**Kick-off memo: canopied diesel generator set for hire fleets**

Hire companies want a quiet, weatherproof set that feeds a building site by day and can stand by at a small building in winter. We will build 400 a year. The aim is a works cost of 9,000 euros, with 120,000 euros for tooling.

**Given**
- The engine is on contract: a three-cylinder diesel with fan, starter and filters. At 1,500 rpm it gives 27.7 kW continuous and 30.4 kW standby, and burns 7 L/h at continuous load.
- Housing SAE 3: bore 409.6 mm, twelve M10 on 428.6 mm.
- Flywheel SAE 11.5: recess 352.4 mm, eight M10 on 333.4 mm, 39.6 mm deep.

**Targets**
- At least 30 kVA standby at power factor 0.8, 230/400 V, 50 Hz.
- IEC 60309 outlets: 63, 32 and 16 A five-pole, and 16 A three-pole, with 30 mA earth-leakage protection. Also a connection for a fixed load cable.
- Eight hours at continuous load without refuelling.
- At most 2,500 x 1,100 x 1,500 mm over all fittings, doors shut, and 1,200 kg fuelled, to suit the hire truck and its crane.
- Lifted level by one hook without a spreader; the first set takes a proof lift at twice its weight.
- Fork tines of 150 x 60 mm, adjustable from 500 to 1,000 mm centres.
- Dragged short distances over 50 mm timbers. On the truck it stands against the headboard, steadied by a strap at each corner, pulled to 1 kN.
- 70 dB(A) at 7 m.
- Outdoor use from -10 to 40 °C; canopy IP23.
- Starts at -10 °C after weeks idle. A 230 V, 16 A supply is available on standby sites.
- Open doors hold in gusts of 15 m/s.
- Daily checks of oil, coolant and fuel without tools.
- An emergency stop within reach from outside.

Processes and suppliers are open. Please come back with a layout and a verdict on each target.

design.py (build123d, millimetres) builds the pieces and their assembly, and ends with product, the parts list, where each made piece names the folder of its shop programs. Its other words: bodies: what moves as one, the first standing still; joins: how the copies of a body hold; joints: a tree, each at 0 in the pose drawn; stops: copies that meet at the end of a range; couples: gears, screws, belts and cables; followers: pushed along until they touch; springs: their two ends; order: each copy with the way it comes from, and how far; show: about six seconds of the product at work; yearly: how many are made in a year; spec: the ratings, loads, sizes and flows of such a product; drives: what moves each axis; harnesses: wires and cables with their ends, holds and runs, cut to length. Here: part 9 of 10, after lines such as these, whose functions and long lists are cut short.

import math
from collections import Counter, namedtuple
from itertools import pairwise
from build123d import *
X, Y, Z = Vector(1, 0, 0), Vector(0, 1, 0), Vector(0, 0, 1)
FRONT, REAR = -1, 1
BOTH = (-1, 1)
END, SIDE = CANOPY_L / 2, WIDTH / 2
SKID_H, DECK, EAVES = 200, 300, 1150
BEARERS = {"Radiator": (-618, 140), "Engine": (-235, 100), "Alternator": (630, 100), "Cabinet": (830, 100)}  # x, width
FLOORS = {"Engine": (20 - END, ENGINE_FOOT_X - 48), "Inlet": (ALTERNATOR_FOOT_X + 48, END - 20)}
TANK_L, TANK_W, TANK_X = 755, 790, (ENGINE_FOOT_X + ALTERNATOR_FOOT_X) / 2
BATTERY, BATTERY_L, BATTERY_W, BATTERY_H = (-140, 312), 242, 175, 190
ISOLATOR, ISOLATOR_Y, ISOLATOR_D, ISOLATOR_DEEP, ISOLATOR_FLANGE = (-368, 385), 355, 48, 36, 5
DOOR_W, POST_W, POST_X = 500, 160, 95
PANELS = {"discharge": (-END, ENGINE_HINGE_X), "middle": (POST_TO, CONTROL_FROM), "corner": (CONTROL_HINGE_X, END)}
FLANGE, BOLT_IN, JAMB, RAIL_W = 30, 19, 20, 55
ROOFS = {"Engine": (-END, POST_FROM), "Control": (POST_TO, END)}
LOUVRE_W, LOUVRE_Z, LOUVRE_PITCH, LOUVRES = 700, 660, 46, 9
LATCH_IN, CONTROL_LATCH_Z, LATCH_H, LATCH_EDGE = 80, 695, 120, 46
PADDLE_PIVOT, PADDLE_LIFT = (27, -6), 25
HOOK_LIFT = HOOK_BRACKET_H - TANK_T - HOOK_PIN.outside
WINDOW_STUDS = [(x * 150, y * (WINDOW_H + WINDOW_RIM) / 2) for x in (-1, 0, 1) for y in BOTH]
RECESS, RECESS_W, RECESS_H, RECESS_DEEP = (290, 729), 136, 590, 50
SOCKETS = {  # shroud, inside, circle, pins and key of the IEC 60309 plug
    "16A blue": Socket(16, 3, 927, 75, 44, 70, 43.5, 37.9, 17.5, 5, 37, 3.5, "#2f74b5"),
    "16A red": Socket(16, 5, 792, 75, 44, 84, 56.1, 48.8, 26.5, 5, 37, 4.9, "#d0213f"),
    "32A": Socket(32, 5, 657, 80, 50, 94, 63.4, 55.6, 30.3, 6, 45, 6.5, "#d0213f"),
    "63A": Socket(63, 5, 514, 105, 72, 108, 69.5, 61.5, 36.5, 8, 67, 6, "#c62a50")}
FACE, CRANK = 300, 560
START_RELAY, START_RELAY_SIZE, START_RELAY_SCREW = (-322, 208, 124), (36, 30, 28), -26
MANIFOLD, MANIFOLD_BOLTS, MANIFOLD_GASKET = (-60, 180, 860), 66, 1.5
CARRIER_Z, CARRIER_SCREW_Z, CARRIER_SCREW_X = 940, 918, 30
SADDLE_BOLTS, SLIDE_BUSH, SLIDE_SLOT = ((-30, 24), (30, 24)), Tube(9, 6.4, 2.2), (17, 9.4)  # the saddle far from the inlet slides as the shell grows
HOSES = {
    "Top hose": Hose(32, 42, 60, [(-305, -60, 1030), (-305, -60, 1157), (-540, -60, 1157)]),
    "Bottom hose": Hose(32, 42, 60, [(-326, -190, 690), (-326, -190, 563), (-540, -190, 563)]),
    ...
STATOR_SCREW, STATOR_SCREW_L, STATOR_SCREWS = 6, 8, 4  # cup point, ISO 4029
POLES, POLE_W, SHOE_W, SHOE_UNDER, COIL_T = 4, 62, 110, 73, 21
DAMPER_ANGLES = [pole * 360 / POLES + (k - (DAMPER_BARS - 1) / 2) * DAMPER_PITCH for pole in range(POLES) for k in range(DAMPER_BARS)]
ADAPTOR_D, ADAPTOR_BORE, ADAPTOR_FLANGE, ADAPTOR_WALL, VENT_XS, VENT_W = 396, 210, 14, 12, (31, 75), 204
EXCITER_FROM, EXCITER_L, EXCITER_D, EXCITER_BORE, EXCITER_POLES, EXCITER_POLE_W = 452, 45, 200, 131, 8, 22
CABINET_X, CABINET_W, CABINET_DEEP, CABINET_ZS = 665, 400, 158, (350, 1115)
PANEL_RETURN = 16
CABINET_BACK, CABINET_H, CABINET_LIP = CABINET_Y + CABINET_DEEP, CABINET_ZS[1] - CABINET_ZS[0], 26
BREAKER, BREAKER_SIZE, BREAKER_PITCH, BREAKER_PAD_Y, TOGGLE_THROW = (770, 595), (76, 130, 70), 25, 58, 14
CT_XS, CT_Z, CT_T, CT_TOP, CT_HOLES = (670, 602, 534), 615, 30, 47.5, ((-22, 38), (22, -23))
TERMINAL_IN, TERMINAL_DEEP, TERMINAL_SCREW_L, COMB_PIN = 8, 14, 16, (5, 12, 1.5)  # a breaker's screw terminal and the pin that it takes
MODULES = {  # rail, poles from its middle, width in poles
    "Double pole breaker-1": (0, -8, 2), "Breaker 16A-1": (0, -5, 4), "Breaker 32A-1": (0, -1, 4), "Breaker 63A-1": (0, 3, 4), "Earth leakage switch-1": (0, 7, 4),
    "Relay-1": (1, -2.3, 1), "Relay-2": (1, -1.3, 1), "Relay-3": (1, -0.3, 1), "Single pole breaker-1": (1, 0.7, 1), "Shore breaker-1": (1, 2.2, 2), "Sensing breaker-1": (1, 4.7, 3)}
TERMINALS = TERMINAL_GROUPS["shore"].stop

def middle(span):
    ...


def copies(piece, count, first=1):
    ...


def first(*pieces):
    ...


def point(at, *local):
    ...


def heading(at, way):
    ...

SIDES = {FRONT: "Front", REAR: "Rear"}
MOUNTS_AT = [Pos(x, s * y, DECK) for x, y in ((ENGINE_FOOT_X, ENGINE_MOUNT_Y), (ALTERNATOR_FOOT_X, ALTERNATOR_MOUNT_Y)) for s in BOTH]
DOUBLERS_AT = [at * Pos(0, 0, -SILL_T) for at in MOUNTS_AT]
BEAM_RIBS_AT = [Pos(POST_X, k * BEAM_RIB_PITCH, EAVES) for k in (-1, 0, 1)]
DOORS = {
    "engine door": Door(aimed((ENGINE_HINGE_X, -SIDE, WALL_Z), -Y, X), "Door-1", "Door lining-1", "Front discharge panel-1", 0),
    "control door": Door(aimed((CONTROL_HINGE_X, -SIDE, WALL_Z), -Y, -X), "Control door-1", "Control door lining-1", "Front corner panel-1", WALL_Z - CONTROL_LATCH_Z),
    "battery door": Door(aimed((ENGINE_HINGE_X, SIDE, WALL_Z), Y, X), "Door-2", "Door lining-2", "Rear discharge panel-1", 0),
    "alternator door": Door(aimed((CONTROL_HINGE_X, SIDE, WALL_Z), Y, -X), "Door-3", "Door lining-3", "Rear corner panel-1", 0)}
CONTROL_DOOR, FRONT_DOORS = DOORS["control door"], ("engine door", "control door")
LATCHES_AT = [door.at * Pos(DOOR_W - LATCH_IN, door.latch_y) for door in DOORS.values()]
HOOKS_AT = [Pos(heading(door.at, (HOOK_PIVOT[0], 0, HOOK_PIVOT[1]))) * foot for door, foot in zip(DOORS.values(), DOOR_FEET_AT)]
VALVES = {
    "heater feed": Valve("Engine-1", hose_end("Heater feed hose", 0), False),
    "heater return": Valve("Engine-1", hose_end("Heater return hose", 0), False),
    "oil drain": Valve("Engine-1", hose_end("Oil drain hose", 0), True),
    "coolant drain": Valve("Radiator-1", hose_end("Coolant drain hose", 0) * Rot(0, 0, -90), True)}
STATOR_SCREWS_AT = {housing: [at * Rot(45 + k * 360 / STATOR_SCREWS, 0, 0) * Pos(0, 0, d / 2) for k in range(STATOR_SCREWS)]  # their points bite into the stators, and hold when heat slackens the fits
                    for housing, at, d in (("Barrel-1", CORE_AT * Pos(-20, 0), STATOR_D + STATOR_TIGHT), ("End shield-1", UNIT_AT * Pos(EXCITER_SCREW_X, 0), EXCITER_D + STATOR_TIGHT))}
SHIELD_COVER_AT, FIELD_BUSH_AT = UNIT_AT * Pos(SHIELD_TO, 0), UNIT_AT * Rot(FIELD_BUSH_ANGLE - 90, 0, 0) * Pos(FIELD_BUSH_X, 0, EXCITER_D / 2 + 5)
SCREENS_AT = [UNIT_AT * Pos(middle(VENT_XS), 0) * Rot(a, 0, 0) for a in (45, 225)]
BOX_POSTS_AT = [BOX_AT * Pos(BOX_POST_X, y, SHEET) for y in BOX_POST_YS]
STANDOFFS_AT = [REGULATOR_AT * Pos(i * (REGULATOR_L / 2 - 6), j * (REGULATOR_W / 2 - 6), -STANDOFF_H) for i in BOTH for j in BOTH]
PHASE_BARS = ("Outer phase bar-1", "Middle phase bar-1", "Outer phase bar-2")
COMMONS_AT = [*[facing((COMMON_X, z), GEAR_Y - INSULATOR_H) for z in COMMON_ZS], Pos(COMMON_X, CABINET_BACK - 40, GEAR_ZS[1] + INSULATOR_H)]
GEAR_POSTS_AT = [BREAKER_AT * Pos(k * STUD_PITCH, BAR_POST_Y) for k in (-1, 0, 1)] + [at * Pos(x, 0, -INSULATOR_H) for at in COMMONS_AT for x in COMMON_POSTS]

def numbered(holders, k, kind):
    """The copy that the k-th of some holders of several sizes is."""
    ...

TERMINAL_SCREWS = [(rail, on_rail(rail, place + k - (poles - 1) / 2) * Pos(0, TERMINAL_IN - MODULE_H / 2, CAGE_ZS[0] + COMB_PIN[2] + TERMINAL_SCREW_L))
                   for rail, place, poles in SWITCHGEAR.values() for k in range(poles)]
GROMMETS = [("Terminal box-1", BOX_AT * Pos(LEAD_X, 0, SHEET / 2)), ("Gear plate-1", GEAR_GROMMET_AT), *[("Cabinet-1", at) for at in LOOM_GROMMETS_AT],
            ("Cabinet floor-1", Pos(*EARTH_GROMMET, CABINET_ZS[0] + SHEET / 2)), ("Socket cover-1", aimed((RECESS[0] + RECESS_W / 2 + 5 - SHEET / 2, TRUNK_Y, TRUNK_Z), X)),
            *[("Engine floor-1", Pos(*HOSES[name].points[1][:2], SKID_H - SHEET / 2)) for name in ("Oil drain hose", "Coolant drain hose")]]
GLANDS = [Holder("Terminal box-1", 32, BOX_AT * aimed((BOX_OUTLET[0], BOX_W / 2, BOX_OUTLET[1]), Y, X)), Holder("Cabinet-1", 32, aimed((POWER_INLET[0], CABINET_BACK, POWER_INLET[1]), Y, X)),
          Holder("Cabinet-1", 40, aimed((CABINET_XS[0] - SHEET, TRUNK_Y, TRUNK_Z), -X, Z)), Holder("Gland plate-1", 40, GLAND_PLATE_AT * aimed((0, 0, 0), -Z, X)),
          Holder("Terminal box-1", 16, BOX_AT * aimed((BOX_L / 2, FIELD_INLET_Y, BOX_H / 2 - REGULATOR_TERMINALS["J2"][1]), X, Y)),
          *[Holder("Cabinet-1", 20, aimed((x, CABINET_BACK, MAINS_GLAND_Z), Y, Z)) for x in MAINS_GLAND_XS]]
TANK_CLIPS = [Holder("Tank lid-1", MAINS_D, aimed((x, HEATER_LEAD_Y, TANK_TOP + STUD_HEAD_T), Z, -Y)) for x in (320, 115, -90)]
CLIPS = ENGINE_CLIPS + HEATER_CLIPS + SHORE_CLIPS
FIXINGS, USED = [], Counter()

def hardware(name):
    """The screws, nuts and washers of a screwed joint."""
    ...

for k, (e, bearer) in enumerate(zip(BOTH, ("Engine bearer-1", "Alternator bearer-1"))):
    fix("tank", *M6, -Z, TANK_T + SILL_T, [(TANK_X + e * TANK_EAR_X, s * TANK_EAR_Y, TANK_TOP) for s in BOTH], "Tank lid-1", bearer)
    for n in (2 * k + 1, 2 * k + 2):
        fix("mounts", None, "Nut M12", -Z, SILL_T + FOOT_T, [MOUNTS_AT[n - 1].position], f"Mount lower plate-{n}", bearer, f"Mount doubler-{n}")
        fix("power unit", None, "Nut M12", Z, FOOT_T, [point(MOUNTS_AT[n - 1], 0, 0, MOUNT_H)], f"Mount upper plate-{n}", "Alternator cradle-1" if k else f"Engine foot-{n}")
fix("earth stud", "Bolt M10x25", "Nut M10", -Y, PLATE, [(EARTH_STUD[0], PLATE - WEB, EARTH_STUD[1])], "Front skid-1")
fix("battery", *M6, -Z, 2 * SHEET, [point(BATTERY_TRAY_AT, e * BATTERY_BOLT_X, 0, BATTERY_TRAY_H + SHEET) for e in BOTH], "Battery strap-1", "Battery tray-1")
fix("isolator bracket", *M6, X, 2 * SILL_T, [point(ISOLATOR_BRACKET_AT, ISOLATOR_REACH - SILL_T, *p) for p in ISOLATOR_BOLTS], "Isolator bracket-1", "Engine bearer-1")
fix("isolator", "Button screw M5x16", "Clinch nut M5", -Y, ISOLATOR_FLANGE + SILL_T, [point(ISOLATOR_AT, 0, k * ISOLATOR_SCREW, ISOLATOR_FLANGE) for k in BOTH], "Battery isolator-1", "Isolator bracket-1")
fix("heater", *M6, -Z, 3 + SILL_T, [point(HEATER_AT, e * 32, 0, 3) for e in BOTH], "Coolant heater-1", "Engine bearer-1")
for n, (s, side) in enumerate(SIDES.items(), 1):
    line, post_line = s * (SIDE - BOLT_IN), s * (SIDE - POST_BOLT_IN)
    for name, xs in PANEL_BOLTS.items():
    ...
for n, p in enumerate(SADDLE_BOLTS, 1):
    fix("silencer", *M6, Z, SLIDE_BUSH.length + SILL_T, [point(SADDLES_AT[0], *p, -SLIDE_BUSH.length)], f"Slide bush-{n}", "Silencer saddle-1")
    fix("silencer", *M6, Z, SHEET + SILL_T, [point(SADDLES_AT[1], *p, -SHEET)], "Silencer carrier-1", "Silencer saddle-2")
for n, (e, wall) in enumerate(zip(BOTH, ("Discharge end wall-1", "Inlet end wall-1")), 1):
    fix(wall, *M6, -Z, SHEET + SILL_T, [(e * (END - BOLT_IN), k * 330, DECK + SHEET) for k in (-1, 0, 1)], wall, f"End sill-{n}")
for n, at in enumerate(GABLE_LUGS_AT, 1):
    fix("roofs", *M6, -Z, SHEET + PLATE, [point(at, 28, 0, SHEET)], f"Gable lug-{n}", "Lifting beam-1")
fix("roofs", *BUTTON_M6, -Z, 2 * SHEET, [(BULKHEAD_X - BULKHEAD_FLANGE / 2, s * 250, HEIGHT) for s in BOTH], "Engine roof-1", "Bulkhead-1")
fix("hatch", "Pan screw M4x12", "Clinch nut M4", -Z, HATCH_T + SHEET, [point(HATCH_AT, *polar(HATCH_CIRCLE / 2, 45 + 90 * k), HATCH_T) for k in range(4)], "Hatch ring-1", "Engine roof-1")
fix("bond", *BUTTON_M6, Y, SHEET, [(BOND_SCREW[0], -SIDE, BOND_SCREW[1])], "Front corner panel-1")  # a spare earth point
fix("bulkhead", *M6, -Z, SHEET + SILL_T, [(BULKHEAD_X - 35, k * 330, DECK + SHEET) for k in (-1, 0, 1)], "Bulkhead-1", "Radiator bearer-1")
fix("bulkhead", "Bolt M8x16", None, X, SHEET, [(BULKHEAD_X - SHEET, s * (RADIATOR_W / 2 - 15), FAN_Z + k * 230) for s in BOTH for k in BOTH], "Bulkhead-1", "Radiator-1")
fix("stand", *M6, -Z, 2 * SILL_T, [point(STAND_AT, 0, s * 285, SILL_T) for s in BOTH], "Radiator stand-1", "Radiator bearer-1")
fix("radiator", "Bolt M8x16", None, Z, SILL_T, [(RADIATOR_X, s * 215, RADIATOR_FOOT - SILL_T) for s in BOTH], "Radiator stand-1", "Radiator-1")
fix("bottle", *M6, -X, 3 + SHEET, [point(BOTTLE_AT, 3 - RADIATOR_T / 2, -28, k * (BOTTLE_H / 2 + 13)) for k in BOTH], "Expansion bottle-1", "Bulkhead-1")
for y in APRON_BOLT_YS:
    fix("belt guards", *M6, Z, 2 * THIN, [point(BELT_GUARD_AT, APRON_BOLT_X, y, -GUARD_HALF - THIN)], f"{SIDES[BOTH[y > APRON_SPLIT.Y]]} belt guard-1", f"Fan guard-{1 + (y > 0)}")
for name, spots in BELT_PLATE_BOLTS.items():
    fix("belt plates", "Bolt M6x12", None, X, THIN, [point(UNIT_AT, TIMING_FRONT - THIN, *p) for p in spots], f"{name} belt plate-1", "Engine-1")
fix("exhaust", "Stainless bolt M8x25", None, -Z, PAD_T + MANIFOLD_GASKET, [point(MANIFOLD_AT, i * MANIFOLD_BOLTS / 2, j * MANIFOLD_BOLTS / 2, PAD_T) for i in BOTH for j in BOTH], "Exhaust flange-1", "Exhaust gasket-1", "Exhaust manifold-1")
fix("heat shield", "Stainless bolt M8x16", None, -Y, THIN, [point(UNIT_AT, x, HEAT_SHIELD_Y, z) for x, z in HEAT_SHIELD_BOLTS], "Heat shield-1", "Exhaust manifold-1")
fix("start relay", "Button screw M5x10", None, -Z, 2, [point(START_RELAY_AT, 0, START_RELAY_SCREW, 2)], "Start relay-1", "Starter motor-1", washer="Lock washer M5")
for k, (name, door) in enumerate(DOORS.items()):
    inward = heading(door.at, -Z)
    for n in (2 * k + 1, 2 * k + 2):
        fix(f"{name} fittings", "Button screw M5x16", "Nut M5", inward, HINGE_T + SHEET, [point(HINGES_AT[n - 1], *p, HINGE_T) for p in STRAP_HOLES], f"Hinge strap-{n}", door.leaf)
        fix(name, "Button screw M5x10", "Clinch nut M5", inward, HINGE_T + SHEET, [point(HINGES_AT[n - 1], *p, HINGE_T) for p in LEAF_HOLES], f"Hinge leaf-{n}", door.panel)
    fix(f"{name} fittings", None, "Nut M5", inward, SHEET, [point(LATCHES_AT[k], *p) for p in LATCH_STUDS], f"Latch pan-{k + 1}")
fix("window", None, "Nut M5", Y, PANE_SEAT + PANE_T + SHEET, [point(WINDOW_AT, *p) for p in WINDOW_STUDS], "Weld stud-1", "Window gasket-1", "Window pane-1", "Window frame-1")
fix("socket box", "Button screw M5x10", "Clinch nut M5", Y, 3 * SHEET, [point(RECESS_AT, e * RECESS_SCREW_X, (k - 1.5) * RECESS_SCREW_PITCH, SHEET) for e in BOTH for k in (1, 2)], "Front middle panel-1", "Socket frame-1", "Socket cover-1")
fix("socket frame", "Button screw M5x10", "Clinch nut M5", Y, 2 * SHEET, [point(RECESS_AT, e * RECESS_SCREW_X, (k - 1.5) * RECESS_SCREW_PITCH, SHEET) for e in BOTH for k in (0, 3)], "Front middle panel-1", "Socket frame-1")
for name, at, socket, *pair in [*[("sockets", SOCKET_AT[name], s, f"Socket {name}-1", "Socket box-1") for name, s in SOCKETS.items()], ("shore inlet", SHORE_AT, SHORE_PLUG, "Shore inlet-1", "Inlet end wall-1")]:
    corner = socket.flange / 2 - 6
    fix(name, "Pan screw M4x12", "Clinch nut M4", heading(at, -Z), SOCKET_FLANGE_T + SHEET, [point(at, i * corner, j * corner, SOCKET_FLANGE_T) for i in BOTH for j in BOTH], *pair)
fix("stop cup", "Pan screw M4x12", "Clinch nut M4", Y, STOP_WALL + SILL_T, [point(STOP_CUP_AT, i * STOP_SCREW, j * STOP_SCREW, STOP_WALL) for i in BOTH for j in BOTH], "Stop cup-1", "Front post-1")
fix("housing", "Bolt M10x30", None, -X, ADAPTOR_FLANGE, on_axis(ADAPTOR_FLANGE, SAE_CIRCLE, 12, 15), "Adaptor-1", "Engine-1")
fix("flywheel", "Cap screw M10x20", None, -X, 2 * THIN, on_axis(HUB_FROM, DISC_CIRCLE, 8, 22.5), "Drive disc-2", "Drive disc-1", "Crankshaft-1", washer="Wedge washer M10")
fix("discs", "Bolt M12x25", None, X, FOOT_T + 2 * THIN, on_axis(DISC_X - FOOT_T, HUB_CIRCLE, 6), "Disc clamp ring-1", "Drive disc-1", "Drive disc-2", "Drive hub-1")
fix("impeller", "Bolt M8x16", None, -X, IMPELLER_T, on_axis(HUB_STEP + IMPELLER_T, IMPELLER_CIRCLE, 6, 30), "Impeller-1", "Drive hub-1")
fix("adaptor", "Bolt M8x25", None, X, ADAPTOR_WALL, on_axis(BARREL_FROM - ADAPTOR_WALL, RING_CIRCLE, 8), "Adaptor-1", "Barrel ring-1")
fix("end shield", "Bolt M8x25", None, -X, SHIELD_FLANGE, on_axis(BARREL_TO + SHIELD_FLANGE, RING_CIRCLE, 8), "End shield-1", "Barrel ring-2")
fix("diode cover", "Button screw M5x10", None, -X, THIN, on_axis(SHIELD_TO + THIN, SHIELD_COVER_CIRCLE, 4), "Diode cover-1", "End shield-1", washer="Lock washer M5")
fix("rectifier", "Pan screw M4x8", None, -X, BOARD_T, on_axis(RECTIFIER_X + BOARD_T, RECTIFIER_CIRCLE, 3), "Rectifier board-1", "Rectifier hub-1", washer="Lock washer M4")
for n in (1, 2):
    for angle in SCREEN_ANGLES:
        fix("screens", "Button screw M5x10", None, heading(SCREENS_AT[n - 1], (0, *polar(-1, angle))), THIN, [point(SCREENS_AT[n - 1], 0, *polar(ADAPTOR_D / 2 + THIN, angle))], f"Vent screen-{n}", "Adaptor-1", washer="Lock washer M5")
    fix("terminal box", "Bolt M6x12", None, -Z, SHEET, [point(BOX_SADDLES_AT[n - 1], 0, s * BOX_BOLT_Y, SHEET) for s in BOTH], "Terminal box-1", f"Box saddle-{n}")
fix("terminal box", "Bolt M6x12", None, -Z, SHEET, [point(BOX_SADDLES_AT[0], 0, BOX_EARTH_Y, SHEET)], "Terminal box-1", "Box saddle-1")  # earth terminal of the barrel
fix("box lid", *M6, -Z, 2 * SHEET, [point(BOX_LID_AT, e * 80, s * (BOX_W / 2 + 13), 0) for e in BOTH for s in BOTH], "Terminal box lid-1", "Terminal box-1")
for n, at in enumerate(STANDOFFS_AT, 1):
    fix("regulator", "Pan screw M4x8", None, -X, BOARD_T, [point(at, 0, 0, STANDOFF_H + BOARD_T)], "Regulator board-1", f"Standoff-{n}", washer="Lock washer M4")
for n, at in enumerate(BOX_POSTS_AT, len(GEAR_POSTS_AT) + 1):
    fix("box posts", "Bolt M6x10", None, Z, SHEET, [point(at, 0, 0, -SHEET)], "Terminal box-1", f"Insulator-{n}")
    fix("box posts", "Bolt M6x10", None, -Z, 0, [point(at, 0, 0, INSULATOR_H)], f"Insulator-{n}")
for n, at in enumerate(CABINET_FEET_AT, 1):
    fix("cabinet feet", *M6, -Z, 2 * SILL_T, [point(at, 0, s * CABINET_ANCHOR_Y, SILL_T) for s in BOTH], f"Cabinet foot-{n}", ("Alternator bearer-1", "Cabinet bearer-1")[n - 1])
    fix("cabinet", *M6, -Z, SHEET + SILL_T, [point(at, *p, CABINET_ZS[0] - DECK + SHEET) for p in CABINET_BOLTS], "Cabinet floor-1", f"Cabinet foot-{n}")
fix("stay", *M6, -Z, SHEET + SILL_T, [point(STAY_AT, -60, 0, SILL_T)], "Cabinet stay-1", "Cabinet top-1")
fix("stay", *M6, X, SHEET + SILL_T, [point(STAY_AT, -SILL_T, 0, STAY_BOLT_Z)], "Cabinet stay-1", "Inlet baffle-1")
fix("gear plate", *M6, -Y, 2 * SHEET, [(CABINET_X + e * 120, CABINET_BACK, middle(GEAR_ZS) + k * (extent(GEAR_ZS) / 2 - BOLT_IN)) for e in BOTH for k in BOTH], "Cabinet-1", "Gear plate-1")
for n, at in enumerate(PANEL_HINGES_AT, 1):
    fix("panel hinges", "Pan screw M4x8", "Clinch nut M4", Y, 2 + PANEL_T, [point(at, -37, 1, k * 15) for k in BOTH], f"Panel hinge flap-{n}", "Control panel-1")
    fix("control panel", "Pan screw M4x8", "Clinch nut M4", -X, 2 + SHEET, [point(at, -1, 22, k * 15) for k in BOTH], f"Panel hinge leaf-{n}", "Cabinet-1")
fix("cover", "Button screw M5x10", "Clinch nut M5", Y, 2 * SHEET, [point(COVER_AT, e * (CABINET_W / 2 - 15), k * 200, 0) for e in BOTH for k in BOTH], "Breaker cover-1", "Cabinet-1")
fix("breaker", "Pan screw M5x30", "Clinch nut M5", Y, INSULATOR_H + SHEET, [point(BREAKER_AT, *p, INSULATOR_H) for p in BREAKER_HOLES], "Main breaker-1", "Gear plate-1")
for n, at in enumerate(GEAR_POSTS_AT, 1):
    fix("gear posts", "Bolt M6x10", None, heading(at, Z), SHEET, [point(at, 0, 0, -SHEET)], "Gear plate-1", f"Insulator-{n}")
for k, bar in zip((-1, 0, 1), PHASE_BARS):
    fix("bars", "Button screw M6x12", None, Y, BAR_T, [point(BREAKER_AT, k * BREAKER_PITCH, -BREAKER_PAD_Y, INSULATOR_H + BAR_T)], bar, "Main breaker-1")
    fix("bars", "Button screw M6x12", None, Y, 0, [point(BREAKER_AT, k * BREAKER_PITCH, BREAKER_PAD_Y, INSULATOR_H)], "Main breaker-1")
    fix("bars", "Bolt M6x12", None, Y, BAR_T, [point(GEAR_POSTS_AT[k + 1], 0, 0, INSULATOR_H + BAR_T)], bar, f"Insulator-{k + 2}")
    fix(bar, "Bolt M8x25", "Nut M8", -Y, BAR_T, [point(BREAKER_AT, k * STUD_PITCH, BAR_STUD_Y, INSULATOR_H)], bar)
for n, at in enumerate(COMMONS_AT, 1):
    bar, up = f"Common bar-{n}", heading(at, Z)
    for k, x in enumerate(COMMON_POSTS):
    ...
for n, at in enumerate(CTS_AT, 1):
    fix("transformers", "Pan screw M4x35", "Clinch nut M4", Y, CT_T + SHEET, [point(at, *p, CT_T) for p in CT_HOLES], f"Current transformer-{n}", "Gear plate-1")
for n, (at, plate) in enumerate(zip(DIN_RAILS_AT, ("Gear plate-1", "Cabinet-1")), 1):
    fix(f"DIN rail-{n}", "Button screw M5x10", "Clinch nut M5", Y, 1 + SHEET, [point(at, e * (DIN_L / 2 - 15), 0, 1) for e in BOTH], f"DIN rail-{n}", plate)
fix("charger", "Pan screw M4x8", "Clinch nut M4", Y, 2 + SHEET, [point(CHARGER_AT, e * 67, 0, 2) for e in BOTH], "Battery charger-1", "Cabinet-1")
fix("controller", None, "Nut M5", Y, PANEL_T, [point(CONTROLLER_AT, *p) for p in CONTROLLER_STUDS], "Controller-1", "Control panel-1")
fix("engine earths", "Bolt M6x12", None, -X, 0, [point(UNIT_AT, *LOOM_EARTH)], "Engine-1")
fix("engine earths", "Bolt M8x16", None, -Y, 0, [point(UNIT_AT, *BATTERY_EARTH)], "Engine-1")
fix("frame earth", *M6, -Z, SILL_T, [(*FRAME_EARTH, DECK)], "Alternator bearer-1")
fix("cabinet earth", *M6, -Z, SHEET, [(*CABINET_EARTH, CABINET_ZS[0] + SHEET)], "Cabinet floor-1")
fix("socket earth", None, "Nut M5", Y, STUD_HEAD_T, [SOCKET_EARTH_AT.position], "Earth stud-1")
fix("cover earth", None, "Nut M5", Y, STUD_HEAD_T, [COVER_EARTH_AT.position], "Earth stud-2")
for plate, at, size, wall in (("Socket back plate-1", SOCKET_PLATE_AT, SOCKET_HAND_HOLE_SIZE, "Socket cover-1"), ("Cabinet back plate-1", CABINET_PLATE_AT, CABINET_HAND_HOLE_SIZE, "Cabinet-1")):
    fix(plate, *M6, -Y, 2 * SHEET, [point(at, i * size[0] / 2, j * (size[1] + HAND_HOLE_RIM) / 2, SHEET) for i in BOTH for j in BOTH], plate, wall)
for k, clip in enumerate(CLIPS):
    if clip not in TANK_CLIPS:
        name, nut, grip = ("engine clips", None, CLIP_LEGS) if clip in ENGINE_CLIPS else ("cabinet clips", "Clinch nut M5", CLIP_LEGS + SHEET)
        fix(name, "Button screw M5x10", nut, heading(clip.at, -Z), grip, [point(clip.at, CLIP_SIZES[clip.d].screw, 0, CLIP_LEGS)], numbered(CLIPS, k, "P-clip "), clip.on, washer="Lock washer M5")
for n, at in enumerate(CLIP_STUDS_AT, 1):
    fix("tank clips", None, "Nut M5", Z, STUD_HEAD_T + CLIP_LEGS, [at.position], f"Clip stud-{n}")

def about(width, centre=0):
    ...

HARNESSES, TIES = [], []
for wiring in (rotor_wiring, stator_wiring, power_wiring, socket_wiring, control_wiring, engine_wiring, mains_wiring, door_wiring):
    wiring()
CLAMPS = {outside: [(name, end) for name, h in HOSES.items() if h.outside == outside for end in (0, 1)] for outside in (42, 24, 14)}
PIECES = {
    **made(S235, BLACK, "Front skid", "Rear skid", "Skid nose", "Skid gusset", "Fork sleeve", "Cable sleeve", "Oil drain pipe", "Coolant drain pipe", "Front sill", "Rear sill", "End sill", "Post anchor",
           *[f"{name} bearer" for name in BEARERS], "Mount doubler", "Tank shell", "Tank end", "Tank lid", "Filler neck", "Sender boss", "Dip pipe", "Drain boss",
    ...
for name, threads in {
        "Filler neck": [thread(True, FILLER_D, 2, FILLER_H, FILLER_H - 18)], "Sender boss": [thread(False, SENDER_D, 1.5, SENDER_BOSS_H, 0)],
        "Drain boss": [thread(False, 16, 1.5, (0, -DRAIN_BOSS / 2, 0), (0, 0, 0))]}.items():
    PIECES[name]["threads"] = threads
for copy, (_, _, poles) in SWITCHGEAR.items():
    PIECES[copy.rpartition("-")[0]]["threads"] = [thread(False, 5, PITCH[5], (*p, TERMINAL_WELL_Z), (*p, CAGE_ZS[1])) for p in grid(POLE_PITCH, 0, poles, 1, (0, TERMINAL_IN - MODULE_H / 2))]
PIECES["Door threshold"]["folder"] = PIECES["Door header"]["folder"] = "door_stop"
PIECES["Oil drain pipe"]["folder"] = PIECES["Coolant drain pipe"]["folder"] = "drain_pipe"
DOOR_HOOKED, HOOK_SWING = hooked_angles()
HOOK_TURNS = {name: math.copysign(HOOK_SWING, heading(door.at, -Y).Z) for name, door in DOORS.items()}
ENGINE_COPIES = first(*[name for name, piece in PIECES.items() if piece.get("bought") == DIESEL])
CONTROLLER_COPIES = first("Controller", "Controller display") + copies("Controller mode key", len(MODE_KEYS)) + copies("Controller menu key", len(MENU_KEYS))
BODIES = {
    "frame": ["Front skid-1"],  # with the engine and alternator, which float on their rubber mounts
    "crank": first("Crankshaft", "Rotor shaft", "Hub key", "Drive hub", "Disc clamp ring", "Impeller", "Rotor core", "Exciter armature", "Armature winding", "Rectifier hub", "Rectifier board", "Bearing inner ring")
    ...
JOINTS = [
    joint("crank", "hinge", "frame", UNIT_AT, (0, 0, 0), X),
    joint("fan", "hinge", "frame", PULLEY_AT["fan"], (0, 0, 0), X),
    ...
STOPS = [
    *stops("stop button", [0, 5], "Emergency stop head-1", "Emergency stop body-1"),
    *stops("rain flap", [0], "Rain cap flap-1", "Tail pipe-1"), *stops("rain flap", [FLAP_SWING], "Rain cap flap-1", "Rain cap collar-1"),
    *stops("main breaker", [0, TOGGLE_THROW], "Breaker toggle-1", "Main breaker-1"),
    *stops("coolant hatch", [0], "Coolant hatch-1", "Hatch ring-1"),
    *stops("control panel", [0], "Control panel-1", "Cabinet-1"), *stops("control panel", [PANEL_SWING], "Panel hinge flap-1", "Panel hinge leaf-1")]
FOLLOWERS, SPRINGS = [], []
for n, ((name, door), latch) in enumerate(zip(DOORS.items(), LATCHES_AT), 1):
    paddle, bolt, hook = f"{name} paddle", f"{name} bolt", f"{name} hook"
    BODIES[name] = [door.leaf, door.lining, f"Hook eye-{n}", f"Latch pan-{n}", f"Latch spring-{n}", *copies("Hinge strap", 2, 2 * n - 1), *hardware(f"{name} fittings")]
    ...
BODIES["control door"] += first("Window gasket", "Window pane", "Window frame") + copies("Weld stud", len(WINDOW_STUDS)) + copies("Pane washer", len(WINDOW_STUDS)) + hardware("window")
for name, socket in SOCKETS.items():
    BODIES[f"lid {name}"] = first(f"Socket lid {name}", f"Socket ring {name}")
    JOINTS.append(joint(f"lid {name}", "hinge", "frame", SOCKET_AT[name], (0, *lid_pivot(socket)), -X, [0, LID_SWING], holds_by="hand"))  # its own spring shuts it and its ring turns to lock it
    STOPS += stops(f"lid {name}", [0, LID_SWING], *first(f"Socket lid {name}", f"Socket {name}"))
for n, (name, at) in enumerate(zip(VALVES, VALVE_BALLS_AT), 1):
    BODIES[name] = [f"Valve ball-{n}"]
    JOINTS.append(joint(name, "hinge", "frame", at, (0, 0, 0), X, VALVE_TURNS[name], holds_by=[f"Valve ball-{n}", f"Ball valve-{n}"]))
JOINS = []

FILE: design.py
# Where a hand takes a screw or nut that is off its seat, one coordinate after the other, to reach the open; of a pair, the nearer.
SCREW_WAYS = {
    "housing": [(X, FACE + 60)], "regulator": [(X, 530), (Z, 900)], "heater": [(Y, -420)], "exhaust": [(Z, MANIFOLD[2] + 40)], "battery": [(Z, DECK + 260), (X, BATTERY[0]), (Y, SIDE)],
    "isolator bracket": [(X, ISOLATOR[0] + 45), (Z, DECK + 150), (Y, SIDE)], "start relay": [(Z, CRANK + START_RELAY[2] + 52), (Y, SIDE)],
    "cabinet clips": [(Y, CABINET_BACK + 35), (Z, EAVES)], "silencer": [(Z, CARRIER_Z - 70), (X, -END)],
    **dict.fromkeys(("cabinet", "cabinet earth"), [(Z, CABINET_ZS[0] + 34), (Y, -SIDE)]), "posts": [(Z, 400), (Y, -390, 390)], "sockets": [(X, *about(110, RECESS[0]))], "stay": [(Y, -270)], "middle panels": [(Y, -290, 320)],
    **{f"{side} {name} panel-1": [(Y, -320, 320)] for side in SIDES.values() for name in PANELS},
    **{wall: [(X, -985, 985)] for wall in first("Discharge end wall", "Inlet end wall")}}
NUT_WAYS = {
    "socket box": [(X, RECESS[0] - 40, RECESS[0] + 110), (Y, -500)], "socket earth": [(Y, -285), (Z, EAVES)], "tank clips": [(Z, DECK + 110), (Y, -SIDE)],
    "mounts": [(Z, 185), (X, TANK_X)], "power unit": [(Y, -SIDE, SIDE)], "beam": [(Z, EAVES - 110), (Y, -380, 380), (X, POST_X + POST_W)],
    **{name: [(X, -985, 985)] for name in ("bond", *first("Discharge end wall", "Inlet end wall"))}}


def put(what, way=None, travel=100, **joins):
    """A step. Each keyword (weld, glue, press, snap, clamp) names the copies that the first of what is joined to in that way."""
    what = [what] if isinstance(what, str) else what
    JOINS.extend([what[0], other, kind] for kind, others in joins.items() for other in ([others] if isinstance(others, str) else others))
    return [{"put": what, **({"in_place": way} if isinstance(way, str) else {"from": list(way), "travel": travel} if way else {})}]


def unit(name, steps, way=None, travel=100):
    """A group that is built aside and then put in."""
    return [{"group": name, "steps": steps}, *put(f"@{name}", way, travel)]


def along(what, *moves, turn=None):
    """A step whose way out is a turn of (point, axis, angle), if any, and then straight moves."""
    first_turn = {"turn": {"at": list(turn[0]), "axis": list(turn[1]), "angle": turn[2]}} if turn else {}
    return [{"put": what, **first_turn, "path": [list(move) for move in moves]}]


def insert(rows):
    """Steps for rows of (copies, points, way, travel, stations); those without stations go in together if they come the same way."""
    steps, straight = [], {}
    for names, points, way, travel, stations in rows:
        for copy, p in zip(names, points):
            if stations:
                free = p + way * travel
                steps += along([copy], way * travel, *[axis * min((place - free.dot(axis) for place in places), key=abs) for axis, *places in stations])
            else:
                straight.setdefault((tuple(round(c, 6) for c in way), travel), []).append(copy)
    return steps + [step for (way, travel), row in straight.items() for step in put(row, Vector(way), travel)]


def nut_row(f, travel):
    return f.nuts, [p + f.way * f.grip for p in f.points], f.way, travel, NUT_WAYS.get(f.joint)


def captive_nuts(copy):
    """Presses a sheet's clinch nuts in, or welds its weld nuts on."""
    held = [f for f in FIXINGS if f.copies[-1] == copy and f.nut and not f.nut.startswith("Nut")]
    JOINS.extend([nut, copy, "press" if nut.startswith("Clinch") else "weld"] for f in held for nut in f.nuts)
    return insert(nut_row(f, 6) for f in held)


def sheet(copy, way=None, travel=100, **joins):
    """Puts in a sheet that has its captive nuts already."""
    steps = put(copy, None, **joins) + captive_nuts(copy)
    return unit(f"{copy} with nuts", steps, way, travel) if way else steps


def fasten(name):
    """The washers of this joint, its screws, then its loose nuts."""
    rows = [f for f in FIXINGS if f.joint == name]
    steps = insert((f.washers, f.points, -f.way, f.length + 1, SCREW_WAYS.get(name)) for f in rows)
    steps += insert((f.screws, f.points, -f.way, f.length + 1, SCREW_WAYS.get(name)) for f in rows)
    return steps + insert(nut_row(f, (f.length or 3 * f.d + 2) - int(f.grip)) for f in rows if f.nut and f.nut.startswith("Nut"))


def cable_fittings(copy):
    """The grommets, glands and tie mounts that a sheet carries."""
    steps = [step for n, (on, at) in enumerate(GROMMETS, 1) if on == copy for step in put(f"Grommet-{n}", heading(at, Z), 10, snap=copy)]
    for k, (on, _, at) in enumerate(GLANDS):
        if on == copy:
            steps += put(numbered(GLANDS, k, "Gland M"), heading(at, Z), 20) + put(numbered(GLANDS, k, "Gland nut M"), heading(at, -Z), 40)
    return steps + [step for n, (on, at) in enumerate(TIES, 1) if on == copy for step in put(f"Tie mount-{n}", heading(at, Z), 30, glue=copy)]


def hoses(*names):
    steps = []
    for name in names:
        d = HOSES[name].outside
        steps += put(f"{name}-1", "threaded")  # pushed onto its tails
        for end in (0, 1):
            clip = f"Hose clip {d}-{CLAMPS[d].index((name, end)) + 1}"
            steps.append({"put": [clip], "along": f"{name}-1"})
            JOINS.append([clip, f"{name}-1", "clamp"])
    return steps


def valves(copy):
    # their threads are sealed with anaerobic compound
    return [step for n, valve in enumerate(VALVES.values(), 1) if valve.on == copy for step in put([f"Ball valve-{n}", f"Valve ball-{n}"], heading(valve.at, Z), 200)]


def side_frame(s, n):
    skid_copy, sill_copy = f"{SIDES[s]} skid-1", f"{SIDES[s]} sill-1"
    steps = put(skid_copy) + sheet(sill_copy, Z, weld=skid_copy) + sheet(f"Post anchor-{n}", Y * -s, weld=sill_copy)
    for k in (2 * n - 1, 2 * n):
        steps += put(f"Skid nose-{k}", X * (-1) ** k, 150, weld=skid_copy) + put(f"Skid gusset-{k}", Y * s, weld=[skid_copy, sill_copy]) + put(f"Door threshold-{k}", Z, weld=sill_copy)
        steps += put(f"Hook bracket-{2 * k - 1}", Z, weld=sill_copy) + put(f"Hook bracket-{2 * k}", Z, weld=sill_copy)
    for copy in first("Cable sleeve") if s == FRONT else first("Oil drain pipe", "Coolant drain pipe"):
        steps += put(copy, Y * s, weld=skid_copy)
    return steps


def base_steps():
    """MIG fillet welds, made in a jig before the powder coat."""
    sills, steps = first("Front sill", "Rear sill"), side_frame(FRONT, 1)
    for n in (1, 2):
        steps += put(f"Fork sleeve-{n}", Y, weld=first("Front skid", "Rear skid")) + sheet(f"End sill-{n}", Z, weld=sills)
    for name, (x, _) in BEARERS.items():
        copy = f"{name} bearer-1"
        doublers = [step for n, at in enumerate(DOUBLERS_AT, 1) if at.position.X == x for step in put(f"Mount doubler-{n}", -Z, weld=copy)]
        steps += unit(f"{name} bearer", sheet(copy, weld=sills) + doublers, Y)
    for n, name in enumerate(FLOORS, 1):
        steps += put(f"{name} floor-1", Y, weld=[*sills, f"End sill-{n}"])
    steps += unit("rear side frame", side_frame(REAR, 2), Y, 150) + cable_fittings("Engine floor-1") + fasten("earth stud") + fasten("frame earth")
    for n in range(1, len(MOUNTS_AT) + 1):
        steps += put([f"Mount {part}-{n}" for part in ("lower plate", "rubber", "upper plate")], Z)
    return steps + fasten("mounts")


def tank_steps():
    """Seam-welded and leak-tested."""
    lid = put("Tank lid-1") + sheet("Battery tray-1", Z, weld="Tank lid-1")
    for copy in ("Filler neck-1", "Sender boss-1", *copies("Dip pipe", 2), *copies("Clip stud", len(TANK_CLIPS))):
        lid += put(copy, Z, 200, weld="Tank lid-1")
    steps = put("Tank shell-1") + put("Drain boss-1", -Z, weld="Tank shell-1")
    for copy in copies("Tank baffle", 2) + copies("Tank end", 2):
        steps += put(copy, Z, 200, weld="Tank shell-1")
    JOINS.extend(["Tank lid-1", copy, "weld"] for copy in ("Tank shell-1", *copies("Tank end", 2)))
    steps += unit("tank lid", lid, Z, 200) + cable_fittings("Tank lid-1") + put("Drain seal-1", -Y, 30) + put("Drain plug-1", -Y, 30)
    steps += put("Sender seal-1", Z) + put("Level sender-1", Z, 200) + put("Filler cap-1", Z, 30)
    for copy in copies("Battery pad", 2):
        steps += put(copy, Z, glue="Battery tray-1")
    return unit("tank", steps, Z, 400) + fasten("tank")


def rotor_steps():
    cage = put("Rotor core-1", press="Rotor shaft-1") + put("Damper plate-1", -X) + put("Damper plate-2", X)
    for copy in copies("Damper bar", len(DAMPER_ANGLES)):
        cage += put(copy, X, 250, weld=copies("Damper plate", 2))
    steps = put("Rotor shaft-1") + unit("rotor core", cage, X, 450)
    for copy in copies("Field coil", POLES):
        steps += put(copy, "wound", glue="Rotor core-1")  # the glue of all windings and wedges is their impregnating varnish
    for k, copy in enumerate(copies("Coil wedge", 2 * POLES)):
        steps += put(copy, X * BOTH[k // POLES], 150, glue="Rotor core-1")
    steps += unit("armature", put("Exciter armature-1", press="Rotor shaft-1") + put("Armature winding-1", "wound", glue="Exciter armature-1"), X, 150)
    steps += put("Rectifier hub-1", X, press="Rotor shaft-1") + put("Rectifier board-1", X) + fasten("rectifier") + put(first("Bearing inner ring", "Bearing outer ring"), X, press="Rotor shaft-1")
    hub = put("Drive hub-1", press="Rotor shaft-1") + put("Impeller-1", X) + fasten("impeller")
    steps += put("Hub key-1", Z) + unit("hub", hub, -X, 150)
    return steps + put("Drive disc-2", -X) + put("Drive disc-1", -X) + put("Disc clamp ring-1", -X) + fasten("discs")


def stator_screws(housing):
    names = copies("Stator screw", STATOR_SCREWS, 1 + STATOR_SCREWS * list(STATOR_SCREWS_AT).index(housing))
    return [step for copy, at in zip(names, STATOR_SCREWS_AT[housing]) for step in put(copy, heading(at, Z), 100)]


def alternator_steps():
    steps = put("Barrel-1") + put("Barrel ring-1", -X, weld="Barrel-1") + put("Barrel ring-2", X, weld="Barrel-1") + put("Alternator cradle-1", -Z, weld="Barrel-1")
    for copy in (*copies("Box saddle", 2), "Barrel lug-1", "Lead tube-1"):
        steps += put(copy, Z, weld="Barrel-1")
    steps += unit("stator", put("Stator core-1", press="Barrel-1") + put("Stator winding-1", "wound", glue="Stator core-1"), X, 400) + stator_screws("Barrel-1")
    steps += put("Adaptor-1", -X) + fasten("adaptor") + unit("rotor", rotor_steps(), -X, 650)
    field = put("Exciter stator-1", press="End shield-1")
    for copy in copies("Exciter coil", EXCITER_POLES):
        field += put(copy, "wound", glue="Exciter stator-1")
    shield = put("End shield-1") + put("Wave washer-1", -X, 150)
    shield += put("Bearing O-ring-1", "opened", press=first("End shield", "Bearing outer ring"))  # folded into its groove and squeezed by a fifth
    shield += put("Field bush-1", heading(FIELD_BUSH_AT, Z), press="End shield-1") + unit("exciter field", field, -X) + stator_screws("End shield-1")
    steps += unit("end shield", shield, X, 200) + fasten("end shield")
    box = sheet("Terminal box-1")
    for copy in copies("Standoff", len(STANDOFFS_AT)):
        box += put(copy, -X, 20, press="Terminal box-1")
    box += along(["Regulator board-1"], X * 10, Z * 150) + fasten("regulator")
    box += cable_fittings("Terminal box-1") + put(copies("Insulator", len(BOX_POSTS_AT), len(GEAR_POSTS_AT) + 1), Z, 150) + fasten("box posts")
    return steps + unit("terminal box", box, Z) + fasten("terminal box") + put("Diode cover-1", X) + fasten("diode cover")


def power_unit_steps():
    steps = put(ENGINE_COPIES) + put("Lower belt plate-1", -Z, 550) + put("Upper belt plate-1", Z, 300) + fasten("belt plates") + fasten("engine earths")
    for n, s in enumerate(BOTH, 1):
        foot = f"Engine foot-{n}"
        steps += unit(f"engine foot {n}", put(foot) + put(f"Foot rib-{2 * n - 1}", Y * s, 150, weld=foot) + put(f"Foot rib-{2 * n}", Y * s, 150, weld=foot), Y * s, 300)
    steps += fasten("engine feet") + put("Start relay-1", Y) + fasten("start relay") + valves("Engine-1") + put("Fuel check valve-1", -Y)
    steps += unit("alternator", alternator_steps(), X, 200) + fasten("housing")
    for copy, p in [pair for f in FIXINGS if f.joint == "flywheel" for pair in zip(f.washers + f.screws, 2 * f.points)]:  # through the adaptor's windows
        steps += along([copy], X * (FACE + middle(VENT_XS) + 5 - p.X), Vector(0, p.Y, p.Z - CRANK))
    for n, at in enumerate(SCREENS_AT, 1):
        steps += put(f"Vent screen-{n}", heading(at, Y), 130)
    return unit("power unit", steps + fasten("screens"), Z, 500) + fasten("power unit")


def cooling_steps():
    steps = put("Radiator stand-1", Z) + fasten("stand")
    steps += unit("radiator", put("Radiator-1") + valves("Radiator-1") + sheet("Fan shroud-1", X) + fasten("shroud"), -X, 600) + fasten("radiator")
    steps += sheet("Fan guard-1", -Y, 400) + sheet("Fan guard-2", Y, 400) + fasten("fan guards") + hoses("Top hose", "Bottom hose", "Oil drain hose", "Coolant drain hose", "Fuel feed hose", "Fuel return hose")
    steps += put("Front belt guard-1", -Y, 300) + put("Rear belt guard-1", Y, 300) + fasten("belt guards")
    steps += sheet("Bulkhead-1", -X, 500) + fasten("bulkhead") + put("Expansion bottle-1", Z, 400) + fasten("bottle") + hoses("Overflow hose")
    steps += put("Coolant heater-1", Z) + fasten("heater") + hoses("Heater feed hose", "Heater return hose")
    downpipe = put("Exhaust pipe-1") + put("Exhaust flange-1", -Z, weld="Exhaust pipe-1") + put("Exhaust bellows-1", -X, weld="Exhaust pipe-1")
    downpipe += put("Exhaust clip-1", -X, clamp="Exhaust bellows-1")  # left slack until the silencer's inlet is in
    steps += put("Exhaust gasket-1", Z, 300) + unit("downpipe", downpipe, Z, 400) + fasten("exhaust") + put("Exhaust lagging-1", "wound") + put("Heat shield-1", Y, 300) + fasten("heat shield")
    steps += along(["Battery-1"], Z * 40, Y * 400) + along(["Battery strap-1"], Z * 4, Y * 400) + fasten("battery")
    steps += [{"group": "isolator bracket", "steps": sheet("Isolator bracket-1")}, *along(["@isolator bracket"], -X * 12, Z * 140, Y * 200)]
    steps += fasten("isolator bracket") + put(first("Battery isolator", "Isolator key"), Y, 200) + fasten("isolator")
    return steps + put("Plus clamp-1", Z, 30, clamp="Battery-1") + put("Minus clamp-1", Z, 30, clamp="Battery-1")

def on_din_rail(n, *others):
    devices = [*[copy for copy, (rail, *_) in MODULES.items() if rail == n - 1], *others, *copies("End stop", 2, 2 * n - 1)]
    return put(f"DIN rail-{n}", -Y, 200) + fasten(f"DIN rail-{n}") + [step for copy in devices for step in put(copy, -Y, 200, snap=f"DIN rail-{n}")]


def terminal_screws(rail):
    return put([f"Terminal screw-{n}" for n, (on, _) in enumerate(TERMINAL_SCREWS, 1) if on == rail], -Y, 200)


def control_steps():
    gear = sheet("Gear plate-1") + cable_fittings("Gear plate-1") + put(first("Main breaker", "Breaker toggle"), -Y) + fasten("breaker") + put(copies("Insulator", len(GEAR_POSTS_AT)), -Y) + fasten("gear posts")
    for bar in (*PHASE_BARS, *copies("Common bar", len(COMMONS_AT))):
        gear += unit(f"{bar} with stud", sheet(bar) + fasten(bar), -Y)
    gear += put("Neutral link-1", -Y) + fasten("bars") + put(copies("Current transformer", len(CT_XS)), -Y) + fasten("transformers")
    gear += on_din_rail(1) + along(["Comb busbar-1"], -Z * (COMB_PIN[1] + 1), -Y * 100) + terminal_screws(0)
    steps = sheet("Cabinet-1") + sheet("Cabinet floor-1", -Z, weld="Cabinet-1") + sheet("Cabinet top-1", Z, weld="Cabinet-1")  # spot welds
    steps += put("Cable duct-1", -Z, weld="Cabinet floor-1") + put("Gland plate-1", -Z, weld="Cable duct-1")
    steps += [step for copy in first("Cabinet", "Cabinet floor", "Cabinet top", "Gland plate") for step in cable_fittings(copy)] + fasten("cabinet earth")
    steps += on_din_rail(2, *copies("Rail terminal", TERMINALS)) + terminal_screws(1) + put("Battery charger-1", -Y, 200) + fasten("charger")
    steps += unit("gear plate", gear, -Y, 250) + fasten("gear plate") + put("Cabinet back plate-1", Y) + fasten("Cabinet back plate-1")
    clips = []
    for k, clip in enumerate(CLIPS):
        pair = [numbered(CLIPS, k, kind) for kind in ("P-clip ", "P-clip liner ")]
        clips += along(pair, Z * 100, -Y * 200) if clip in TANK_CLIPS else put(pair, heading(clip.at, Z), 30)
    clips += fasten("engine clips") + fasten("cabinet clips") + fasten("tank clips")
    return sheet("Cabinet foot-1", Z) + sheet("Cabinet foot-2", Z) + fasten("cabinet feet") + unit("cabinet", steps, Z, 850) + fasten("cabinet") + clips


def hook_steps():
    steps = []
    for n, (door, at) in enumerate(zip(DOORS.values(), HOOKS_AT), 1):
        out = heading(door.at, Z)
        steps += put(f"Wind hook-{n}", Z, press=f"Hook pin-{n}") + along([f"Hook pin-{n}"], out * -20, heading(at, X) * -32, Z * 30, out * 150)
    return steps


def silencer_steps():
    """It slides into the bellows on its carrier, which the side panels hold by then."""
    core = put("Silencer core-1") + put("Silencer baffle-1", -Y, 150, weld="Silencer core-1") + put("Silencer baffle-2", Y, 150, weld="Silencer core-1")
    JOINS.extend([copy, "Silencer shell-1", "weld"] for copy in copies("Silencer baffle", 2))
    steps = put("Silencer shell-1") + unit("silencer core", core, Y, 700)
    for copy, way in (("Silencer inlet-1", X), ("Tail pipe-1", Z), ("Silencer end-1", -Y), ("Silencer end-2", Y)):
        steps += put(copy, way, weld="Silencer shell-1")
    for copy in copies("Silencer saddle", 2):
        steps += sheet(copy, -Z, weld="Silencer shell-1")
    return unit("silencer", steps, -X, 500) + put(copies("Slide bush", len(SADDLE_BOLTS)), -Z) + fasten("silencer") + put("Bellows jacket-1", "wound")


def lifting_frame_steps():
    steps = []
    for n, (s, side) in enumerate(SIDES.items(), 1):
        upright = f"{side} post-1"
        built = sheet(upright) + put(f"Post pad-{n}", -Z, weld=upright) + put(f"Post pad-{n + 2}", Z, weld=upright) + put(f"Door jamb-{n}", -X, weld=upright)
        if s == FRONT:
            built += put("Stop cup-1", -Y) + fasten("stop cup") + put("Stop legend-1", -Y) + put(first("Emergency stop body", "Emergency stop head"), -Y)
            built += put("Ring nut M22-1", Y) + put("Emergency stop contacts-1", Y, press="Emergency stop body-1")  # the block clips on
        steps += unit(f"{side} post", built, Z, 1000)
    beam = sheet("Lifting beam-1")
    for copy in ("Lifting eye-1", *copies("Beam cap", 2)):
        beam += put(copy, Z, weld="Lifting beam-1")
    for copy in copies("Beam rib", len(BEAM_RIBS_AT)):
        beam += put(copy, -Z, weld="Lifting beam-1")
    return steps + fasten("posts") + unit("lifting beam", beam, Z, 200) + fasten("beam")


def socket_steps():
    box = sheet("Socket box-1") + sheet("Socket frame-1", -Y, weld="Socket box-1") + put("Earth stud-1", Y, weld="Socket box-1")
    cover = sheet("Socket cover-1") + cable_fittings("Socket cover-1")
    return unit("socket box", box, Y, 150) + fasten("socket frame") + unit("socket cover", cover, Y, 150) + fasten("socket box")


def wall_steps():
    steps = []
    for n, (s, side) in enumerate(SIDES.items(), 1):
        for name in PANELS:
            panel = f"{side} {name} panel-1"
            built = sheet(panel) + [step for k, door in enumerate(DOORS.values(), 1) if door.panel == panel for step in put(f"Jamb lining-{k}", Y * -s, glue=panel)]
            if name == "discharge":
                built += put(f"Discharge lining-{n}", Y * -s, glue=panel)
            elif name == "middle":
                built += socket_steps() if s == FRONT else put("Middle lining-1", -Y, glue=panel)
            elif s == FRONT:
                built += fasten("bond")
            steps += unit(f"{side} {name} panel", built, Y * s, 300) + fasten(panel)
        steps += (sheet("Silencer carrier-1", Y) if s == FRONT else []) + fasten(f"{side} discharge side")
    steps += silencer_steps() + fasten("middle panels")
    return steps + unit("discharge end", sheet("Discharge end wall-1") + put("End wall lining-1", X, glue="Discharge end wall-1"), -X) + fasten("Discharge end wall-1")


def inlet_end_steps():
    inlet = sheet("Inlet end wall-1")
    for copy in copies("Louvre blade", LOUVRES)[::-1]:
        inlet += put(copy, -X, weld="Inlet end wall-1")
    inlet += sheet("Inlet baffle-1", -X, weld="Inlet end wall-1") + put("Baffle lining-1", Z, 600, glue="Inlet baffle-1")
    return unit("inlet end", inlet, X, 300) + fasten("Inlet end wall-1") + put("Cabinet stay-1", Z) + fasten("stay")


def closing_steps():
    """What is wired while it is held off its seat, then the covers."""
    panel = sheet("Control panel-1") + cable_fittings("Control panel-1") + put(CONTROLLER_COPIES, -Y) + fasten("controller") + put(first("Key switch", "Switch key"), -Y) + put(first("Alarm lamp", "Buzzer"), -Y)
    panel += put(copies("Ring nut M22", 3, 2), Y) + put("Key switch contacts-1", Y, press="Key switch-1")  # the block clips on
    panel += put(first("Lock barrel", "Lock plug"), -Y) + put("Lock nut-1", Y)
    for n in (1, 2):
        panel += put([f"Panel hinge flap-{n}", f"Panel hinge leaf-{n}"], -Y)
    panel += fasten("panel hinges")
    steps = [step for name in SOCKETS for step in put(first(f"Socket {name}", f"Socket lid {name}", f"Socket ring {name}"), -Y, 150)] + fasten("sockets")
    steps += fasten("socket earth") + along(["Socket back plate-1"], Y * 30, Z * 750) + fasten("Socket back plate-1")
    steps += unit("control panel", panel, -Y, 150) + fasten("control panel") + along(["Lock cam-1"], Y * (PANEL_RETURN - 2), -Z * 133, X * 18, -Y * 150)
    steps += inlet_end_steps() + put("Shore inlet-1", X) + fasten("shore inlet") + put("Shore cap-1", X, 30, press="Shore inlet-1")
    cover = put("Breaker cover-1") + put("Earth stud-2", Y, weld="Breaker cover-1") + fasten("cover earth")
    return steps + along(["Terminal box lid-1"], Z * 30, X * 80, Z * 300) + fasten("box lid") + unit("breaker cover", cover, -Y, 200) + fasten("cover")


def roof_steps():
    steps = []
    for n, (side, name) in enumerate([(side, name) for side in SIDES.values() for name in ROOFS], 1):
        rail = f"{side} {name.lower()} rail-1"
        steps += unit(f"{side} {name} rail", sheet(rail) + put(f"Door header-{n}", -Z, weld=rail), Y * (-1 if side == "Front" else 1), 150) + fasten(rail)
    for n, (e, name) in enumerate(zip(BOTH, ROOFS), 1):
        roof = f"{name} roof-1"
        built = sheet(roof) + put(f"End gable-{n}", X * e, weld=roof) + put(f"Inner gable-{n}", X * -e, weld=roof)
        for copy in copies("Gable lug", 2, 2 * n - 1):
            built += put(copy, X * -e, weld=f"Inner gable-{n}")
        steps += unit(f"{name} roof", built + put(f"{name} roof lining-1", -Z, 150, glue=roof), Z, 200)  # the end gables' feet are bedded on sealing tape
    steps += fasten("roofs")
    for n in (1, 2):
        steps += put(f"Trough seal-{n}", "poured", glue=[f"Inner gable-{n}", "Lifting beam-1"])
    return steps + put(first("Hatch ring", "Coolant hatch"), Z) + fasten("hatch") + put(first("Rain cap collar", "Rain cap flap"), Z, clamp="Tail pipe-1")


def door_steps():
    steps = []
    for n, (name, door) in enumerate(DOORS.items(), 1):
        out, upright, built = heading(door.at, Z), heading(door.at, Y), put(door.leaf)
        built += put(f"Hook eye-{n}", -out, weld=door.leaf)
        if door is CONTROL_DOOR:
            for copy in copies("Weld stud", len(WINDOW_STUDS)):
                built += put(copy, Y, weld=door.leaf)
            built += put("Window gasket-1", Y) + put(copies("Pane washer", len(WINDOW_STUDS)), Y) + put("Window pane-1", Y) + put("Window frame-1", Y) + fasten("window")
        for k in (2 * n - 1, 2 * n):
            built += put([f"Hinge strap-{k}", f"Hinge leaf-{k}"], out)
        built += along([f"Latch {part}-{n}" for part in ("pan", "paddle", "bolt", "spring")], out * 100, turn=(point(LATCHES_AT[n - 1], LATCH_EDGE, 0, 0), upright, 60))
        built += fasten(f"{name} fittings") + put(door.lining, -out, glue=door.leaf)
        steps += put(f"Door seal-{n}", out, glue=[door.panel, f"Door threshold-{n}", f"Door header-{n}"]) + [{"group": name, "steps": built}]
        # the bolt is hooked behind the jamb, then the hinges are laid on the wall
        steps += along([f"@{name}"], heading(door.at, (-12, 0, 1)), out * 200, turn=(point(door.at, DOOR_W - JAMB, 0, -FLANGE), upright, 5)) + fasten(name)
    return steps


BODIES["control panel"] += hardware("panel hinges") + [f"Tie mount-{n}" for n, (on, _) in enumerate(TIES, 1) if on == "Control panel-1"]
ORDER = [
    *base_steps(), *tank_steps(), *power_unit_steps(), *cooling_steps(), *control_steps(), *hook_steps(), *lifting_frame_steps(),
    *wall_steps(), *closing_steps(), *roof_steps(), *door_steps()]

product = {
    "name": "Canopied diesel generator set, 33 kVA",
    "yearly": 400,
    "pieces": PIECES,
    "bodies": BODIES,
    "joins": JOINS,
    "joints": JOINTS,
    "stops": STOPS,
    "couples": [{"follows": follower, "drive": "crank", "between": [pulley, "Crankshaft-1"], "belt": "Fan belt-1"} for follower, pulley in (("fan", "Fan pulley-1"), ("charge alternator", "Charge pulley-1"))],
    "followers": FOLLOWERS,
    "springs": SPRINGS,
    "drives": [{"joint": "crank", "by": ["Engine-1", "Crankshaft-1"], "rated": 176, "peak": 194, "speed": 9000, "brake": False}],
    # 230/400 V, 47.6 A, from the stator: Alternator cable, current transformers, 50 A main breaker, output studs; Socket feed, earth leakage switch,
    #   comb busbar, four breakers, Socket loom, sockets. Neutral is linked to earth; Earth link, Frame earth, Cabinet earth, Cover earth and the door bonds carry it on.
    # 100 V, 2.2 A, from the auxiliary winding: Stator harness, regulator board, Exciter leads, exciter coils; the armature feeds the poles through the rectifier board.
    # 12 V, 300 A to crank, from the battery: Battery cables to the starter, back through the block and the isolator.
    #   The start relay feeds the starter's solenoid from its stud through a 30 A fuse; the charge alternator feeds the battery through the 40 A fuse on the plus clamp.
    # 12 V, 8 A, from the 20 A fuse on the plus clamp: Engine loom, 16 A breaker, Control loom, key switch, controller, lamp and buzzer.
    #   The stop button (Stop lead) feeds relays 1 and 2, which work the start relay's coil and the fuel solenoid through the Engine loom;
    #   that loom also brings the oil and coolant switches, the charge alternator and the level sender to the controller's inputs.
    # 230 V, 3 A, from the shore inlet: Shore lead, 10 A residual current breaker, battery charger; relay 3, Heater lead, coolant heater.
    "harnesses": HARNESSES,
    "order": ORDER,
    "show": [
        {"move": {f"{name} paddle": PADDLE_LIFT for name in FRONT_DOORS}, "seconds": 0.3},
        {"move": {name: DOOR_HOOKED for name in FRONT_DOORS}, "seconds": 1},
        {"move": {**{f"{name} paddle": 0 for name in FRONT_DOORS}, **{f"{name} hook.slide": HOOK_LIFT for name in FRONT_DOORS}}, "seconds": 0.2},
        {"move": {f"{name} hook.turn": HOOK_TURNS[name] for name in FRONT_DOORS}, "seconds": 0.5},
        {"move": {**{f"{name} hook.slide": 0 for name in FRONT_DOORS}, "key": 90}, "seconds": 0.3},
        {"move": {"crank": 360, "rain flap": 60}, "seconds": 1},
        {"move": {"crank": 1080, "main breaker": TOGGLE_THROW, "lid 32A": 90}, "seconds": 1, "steady": True},
        {"move": {"crank": 2520}, "seconds": 2, "steady": True}],
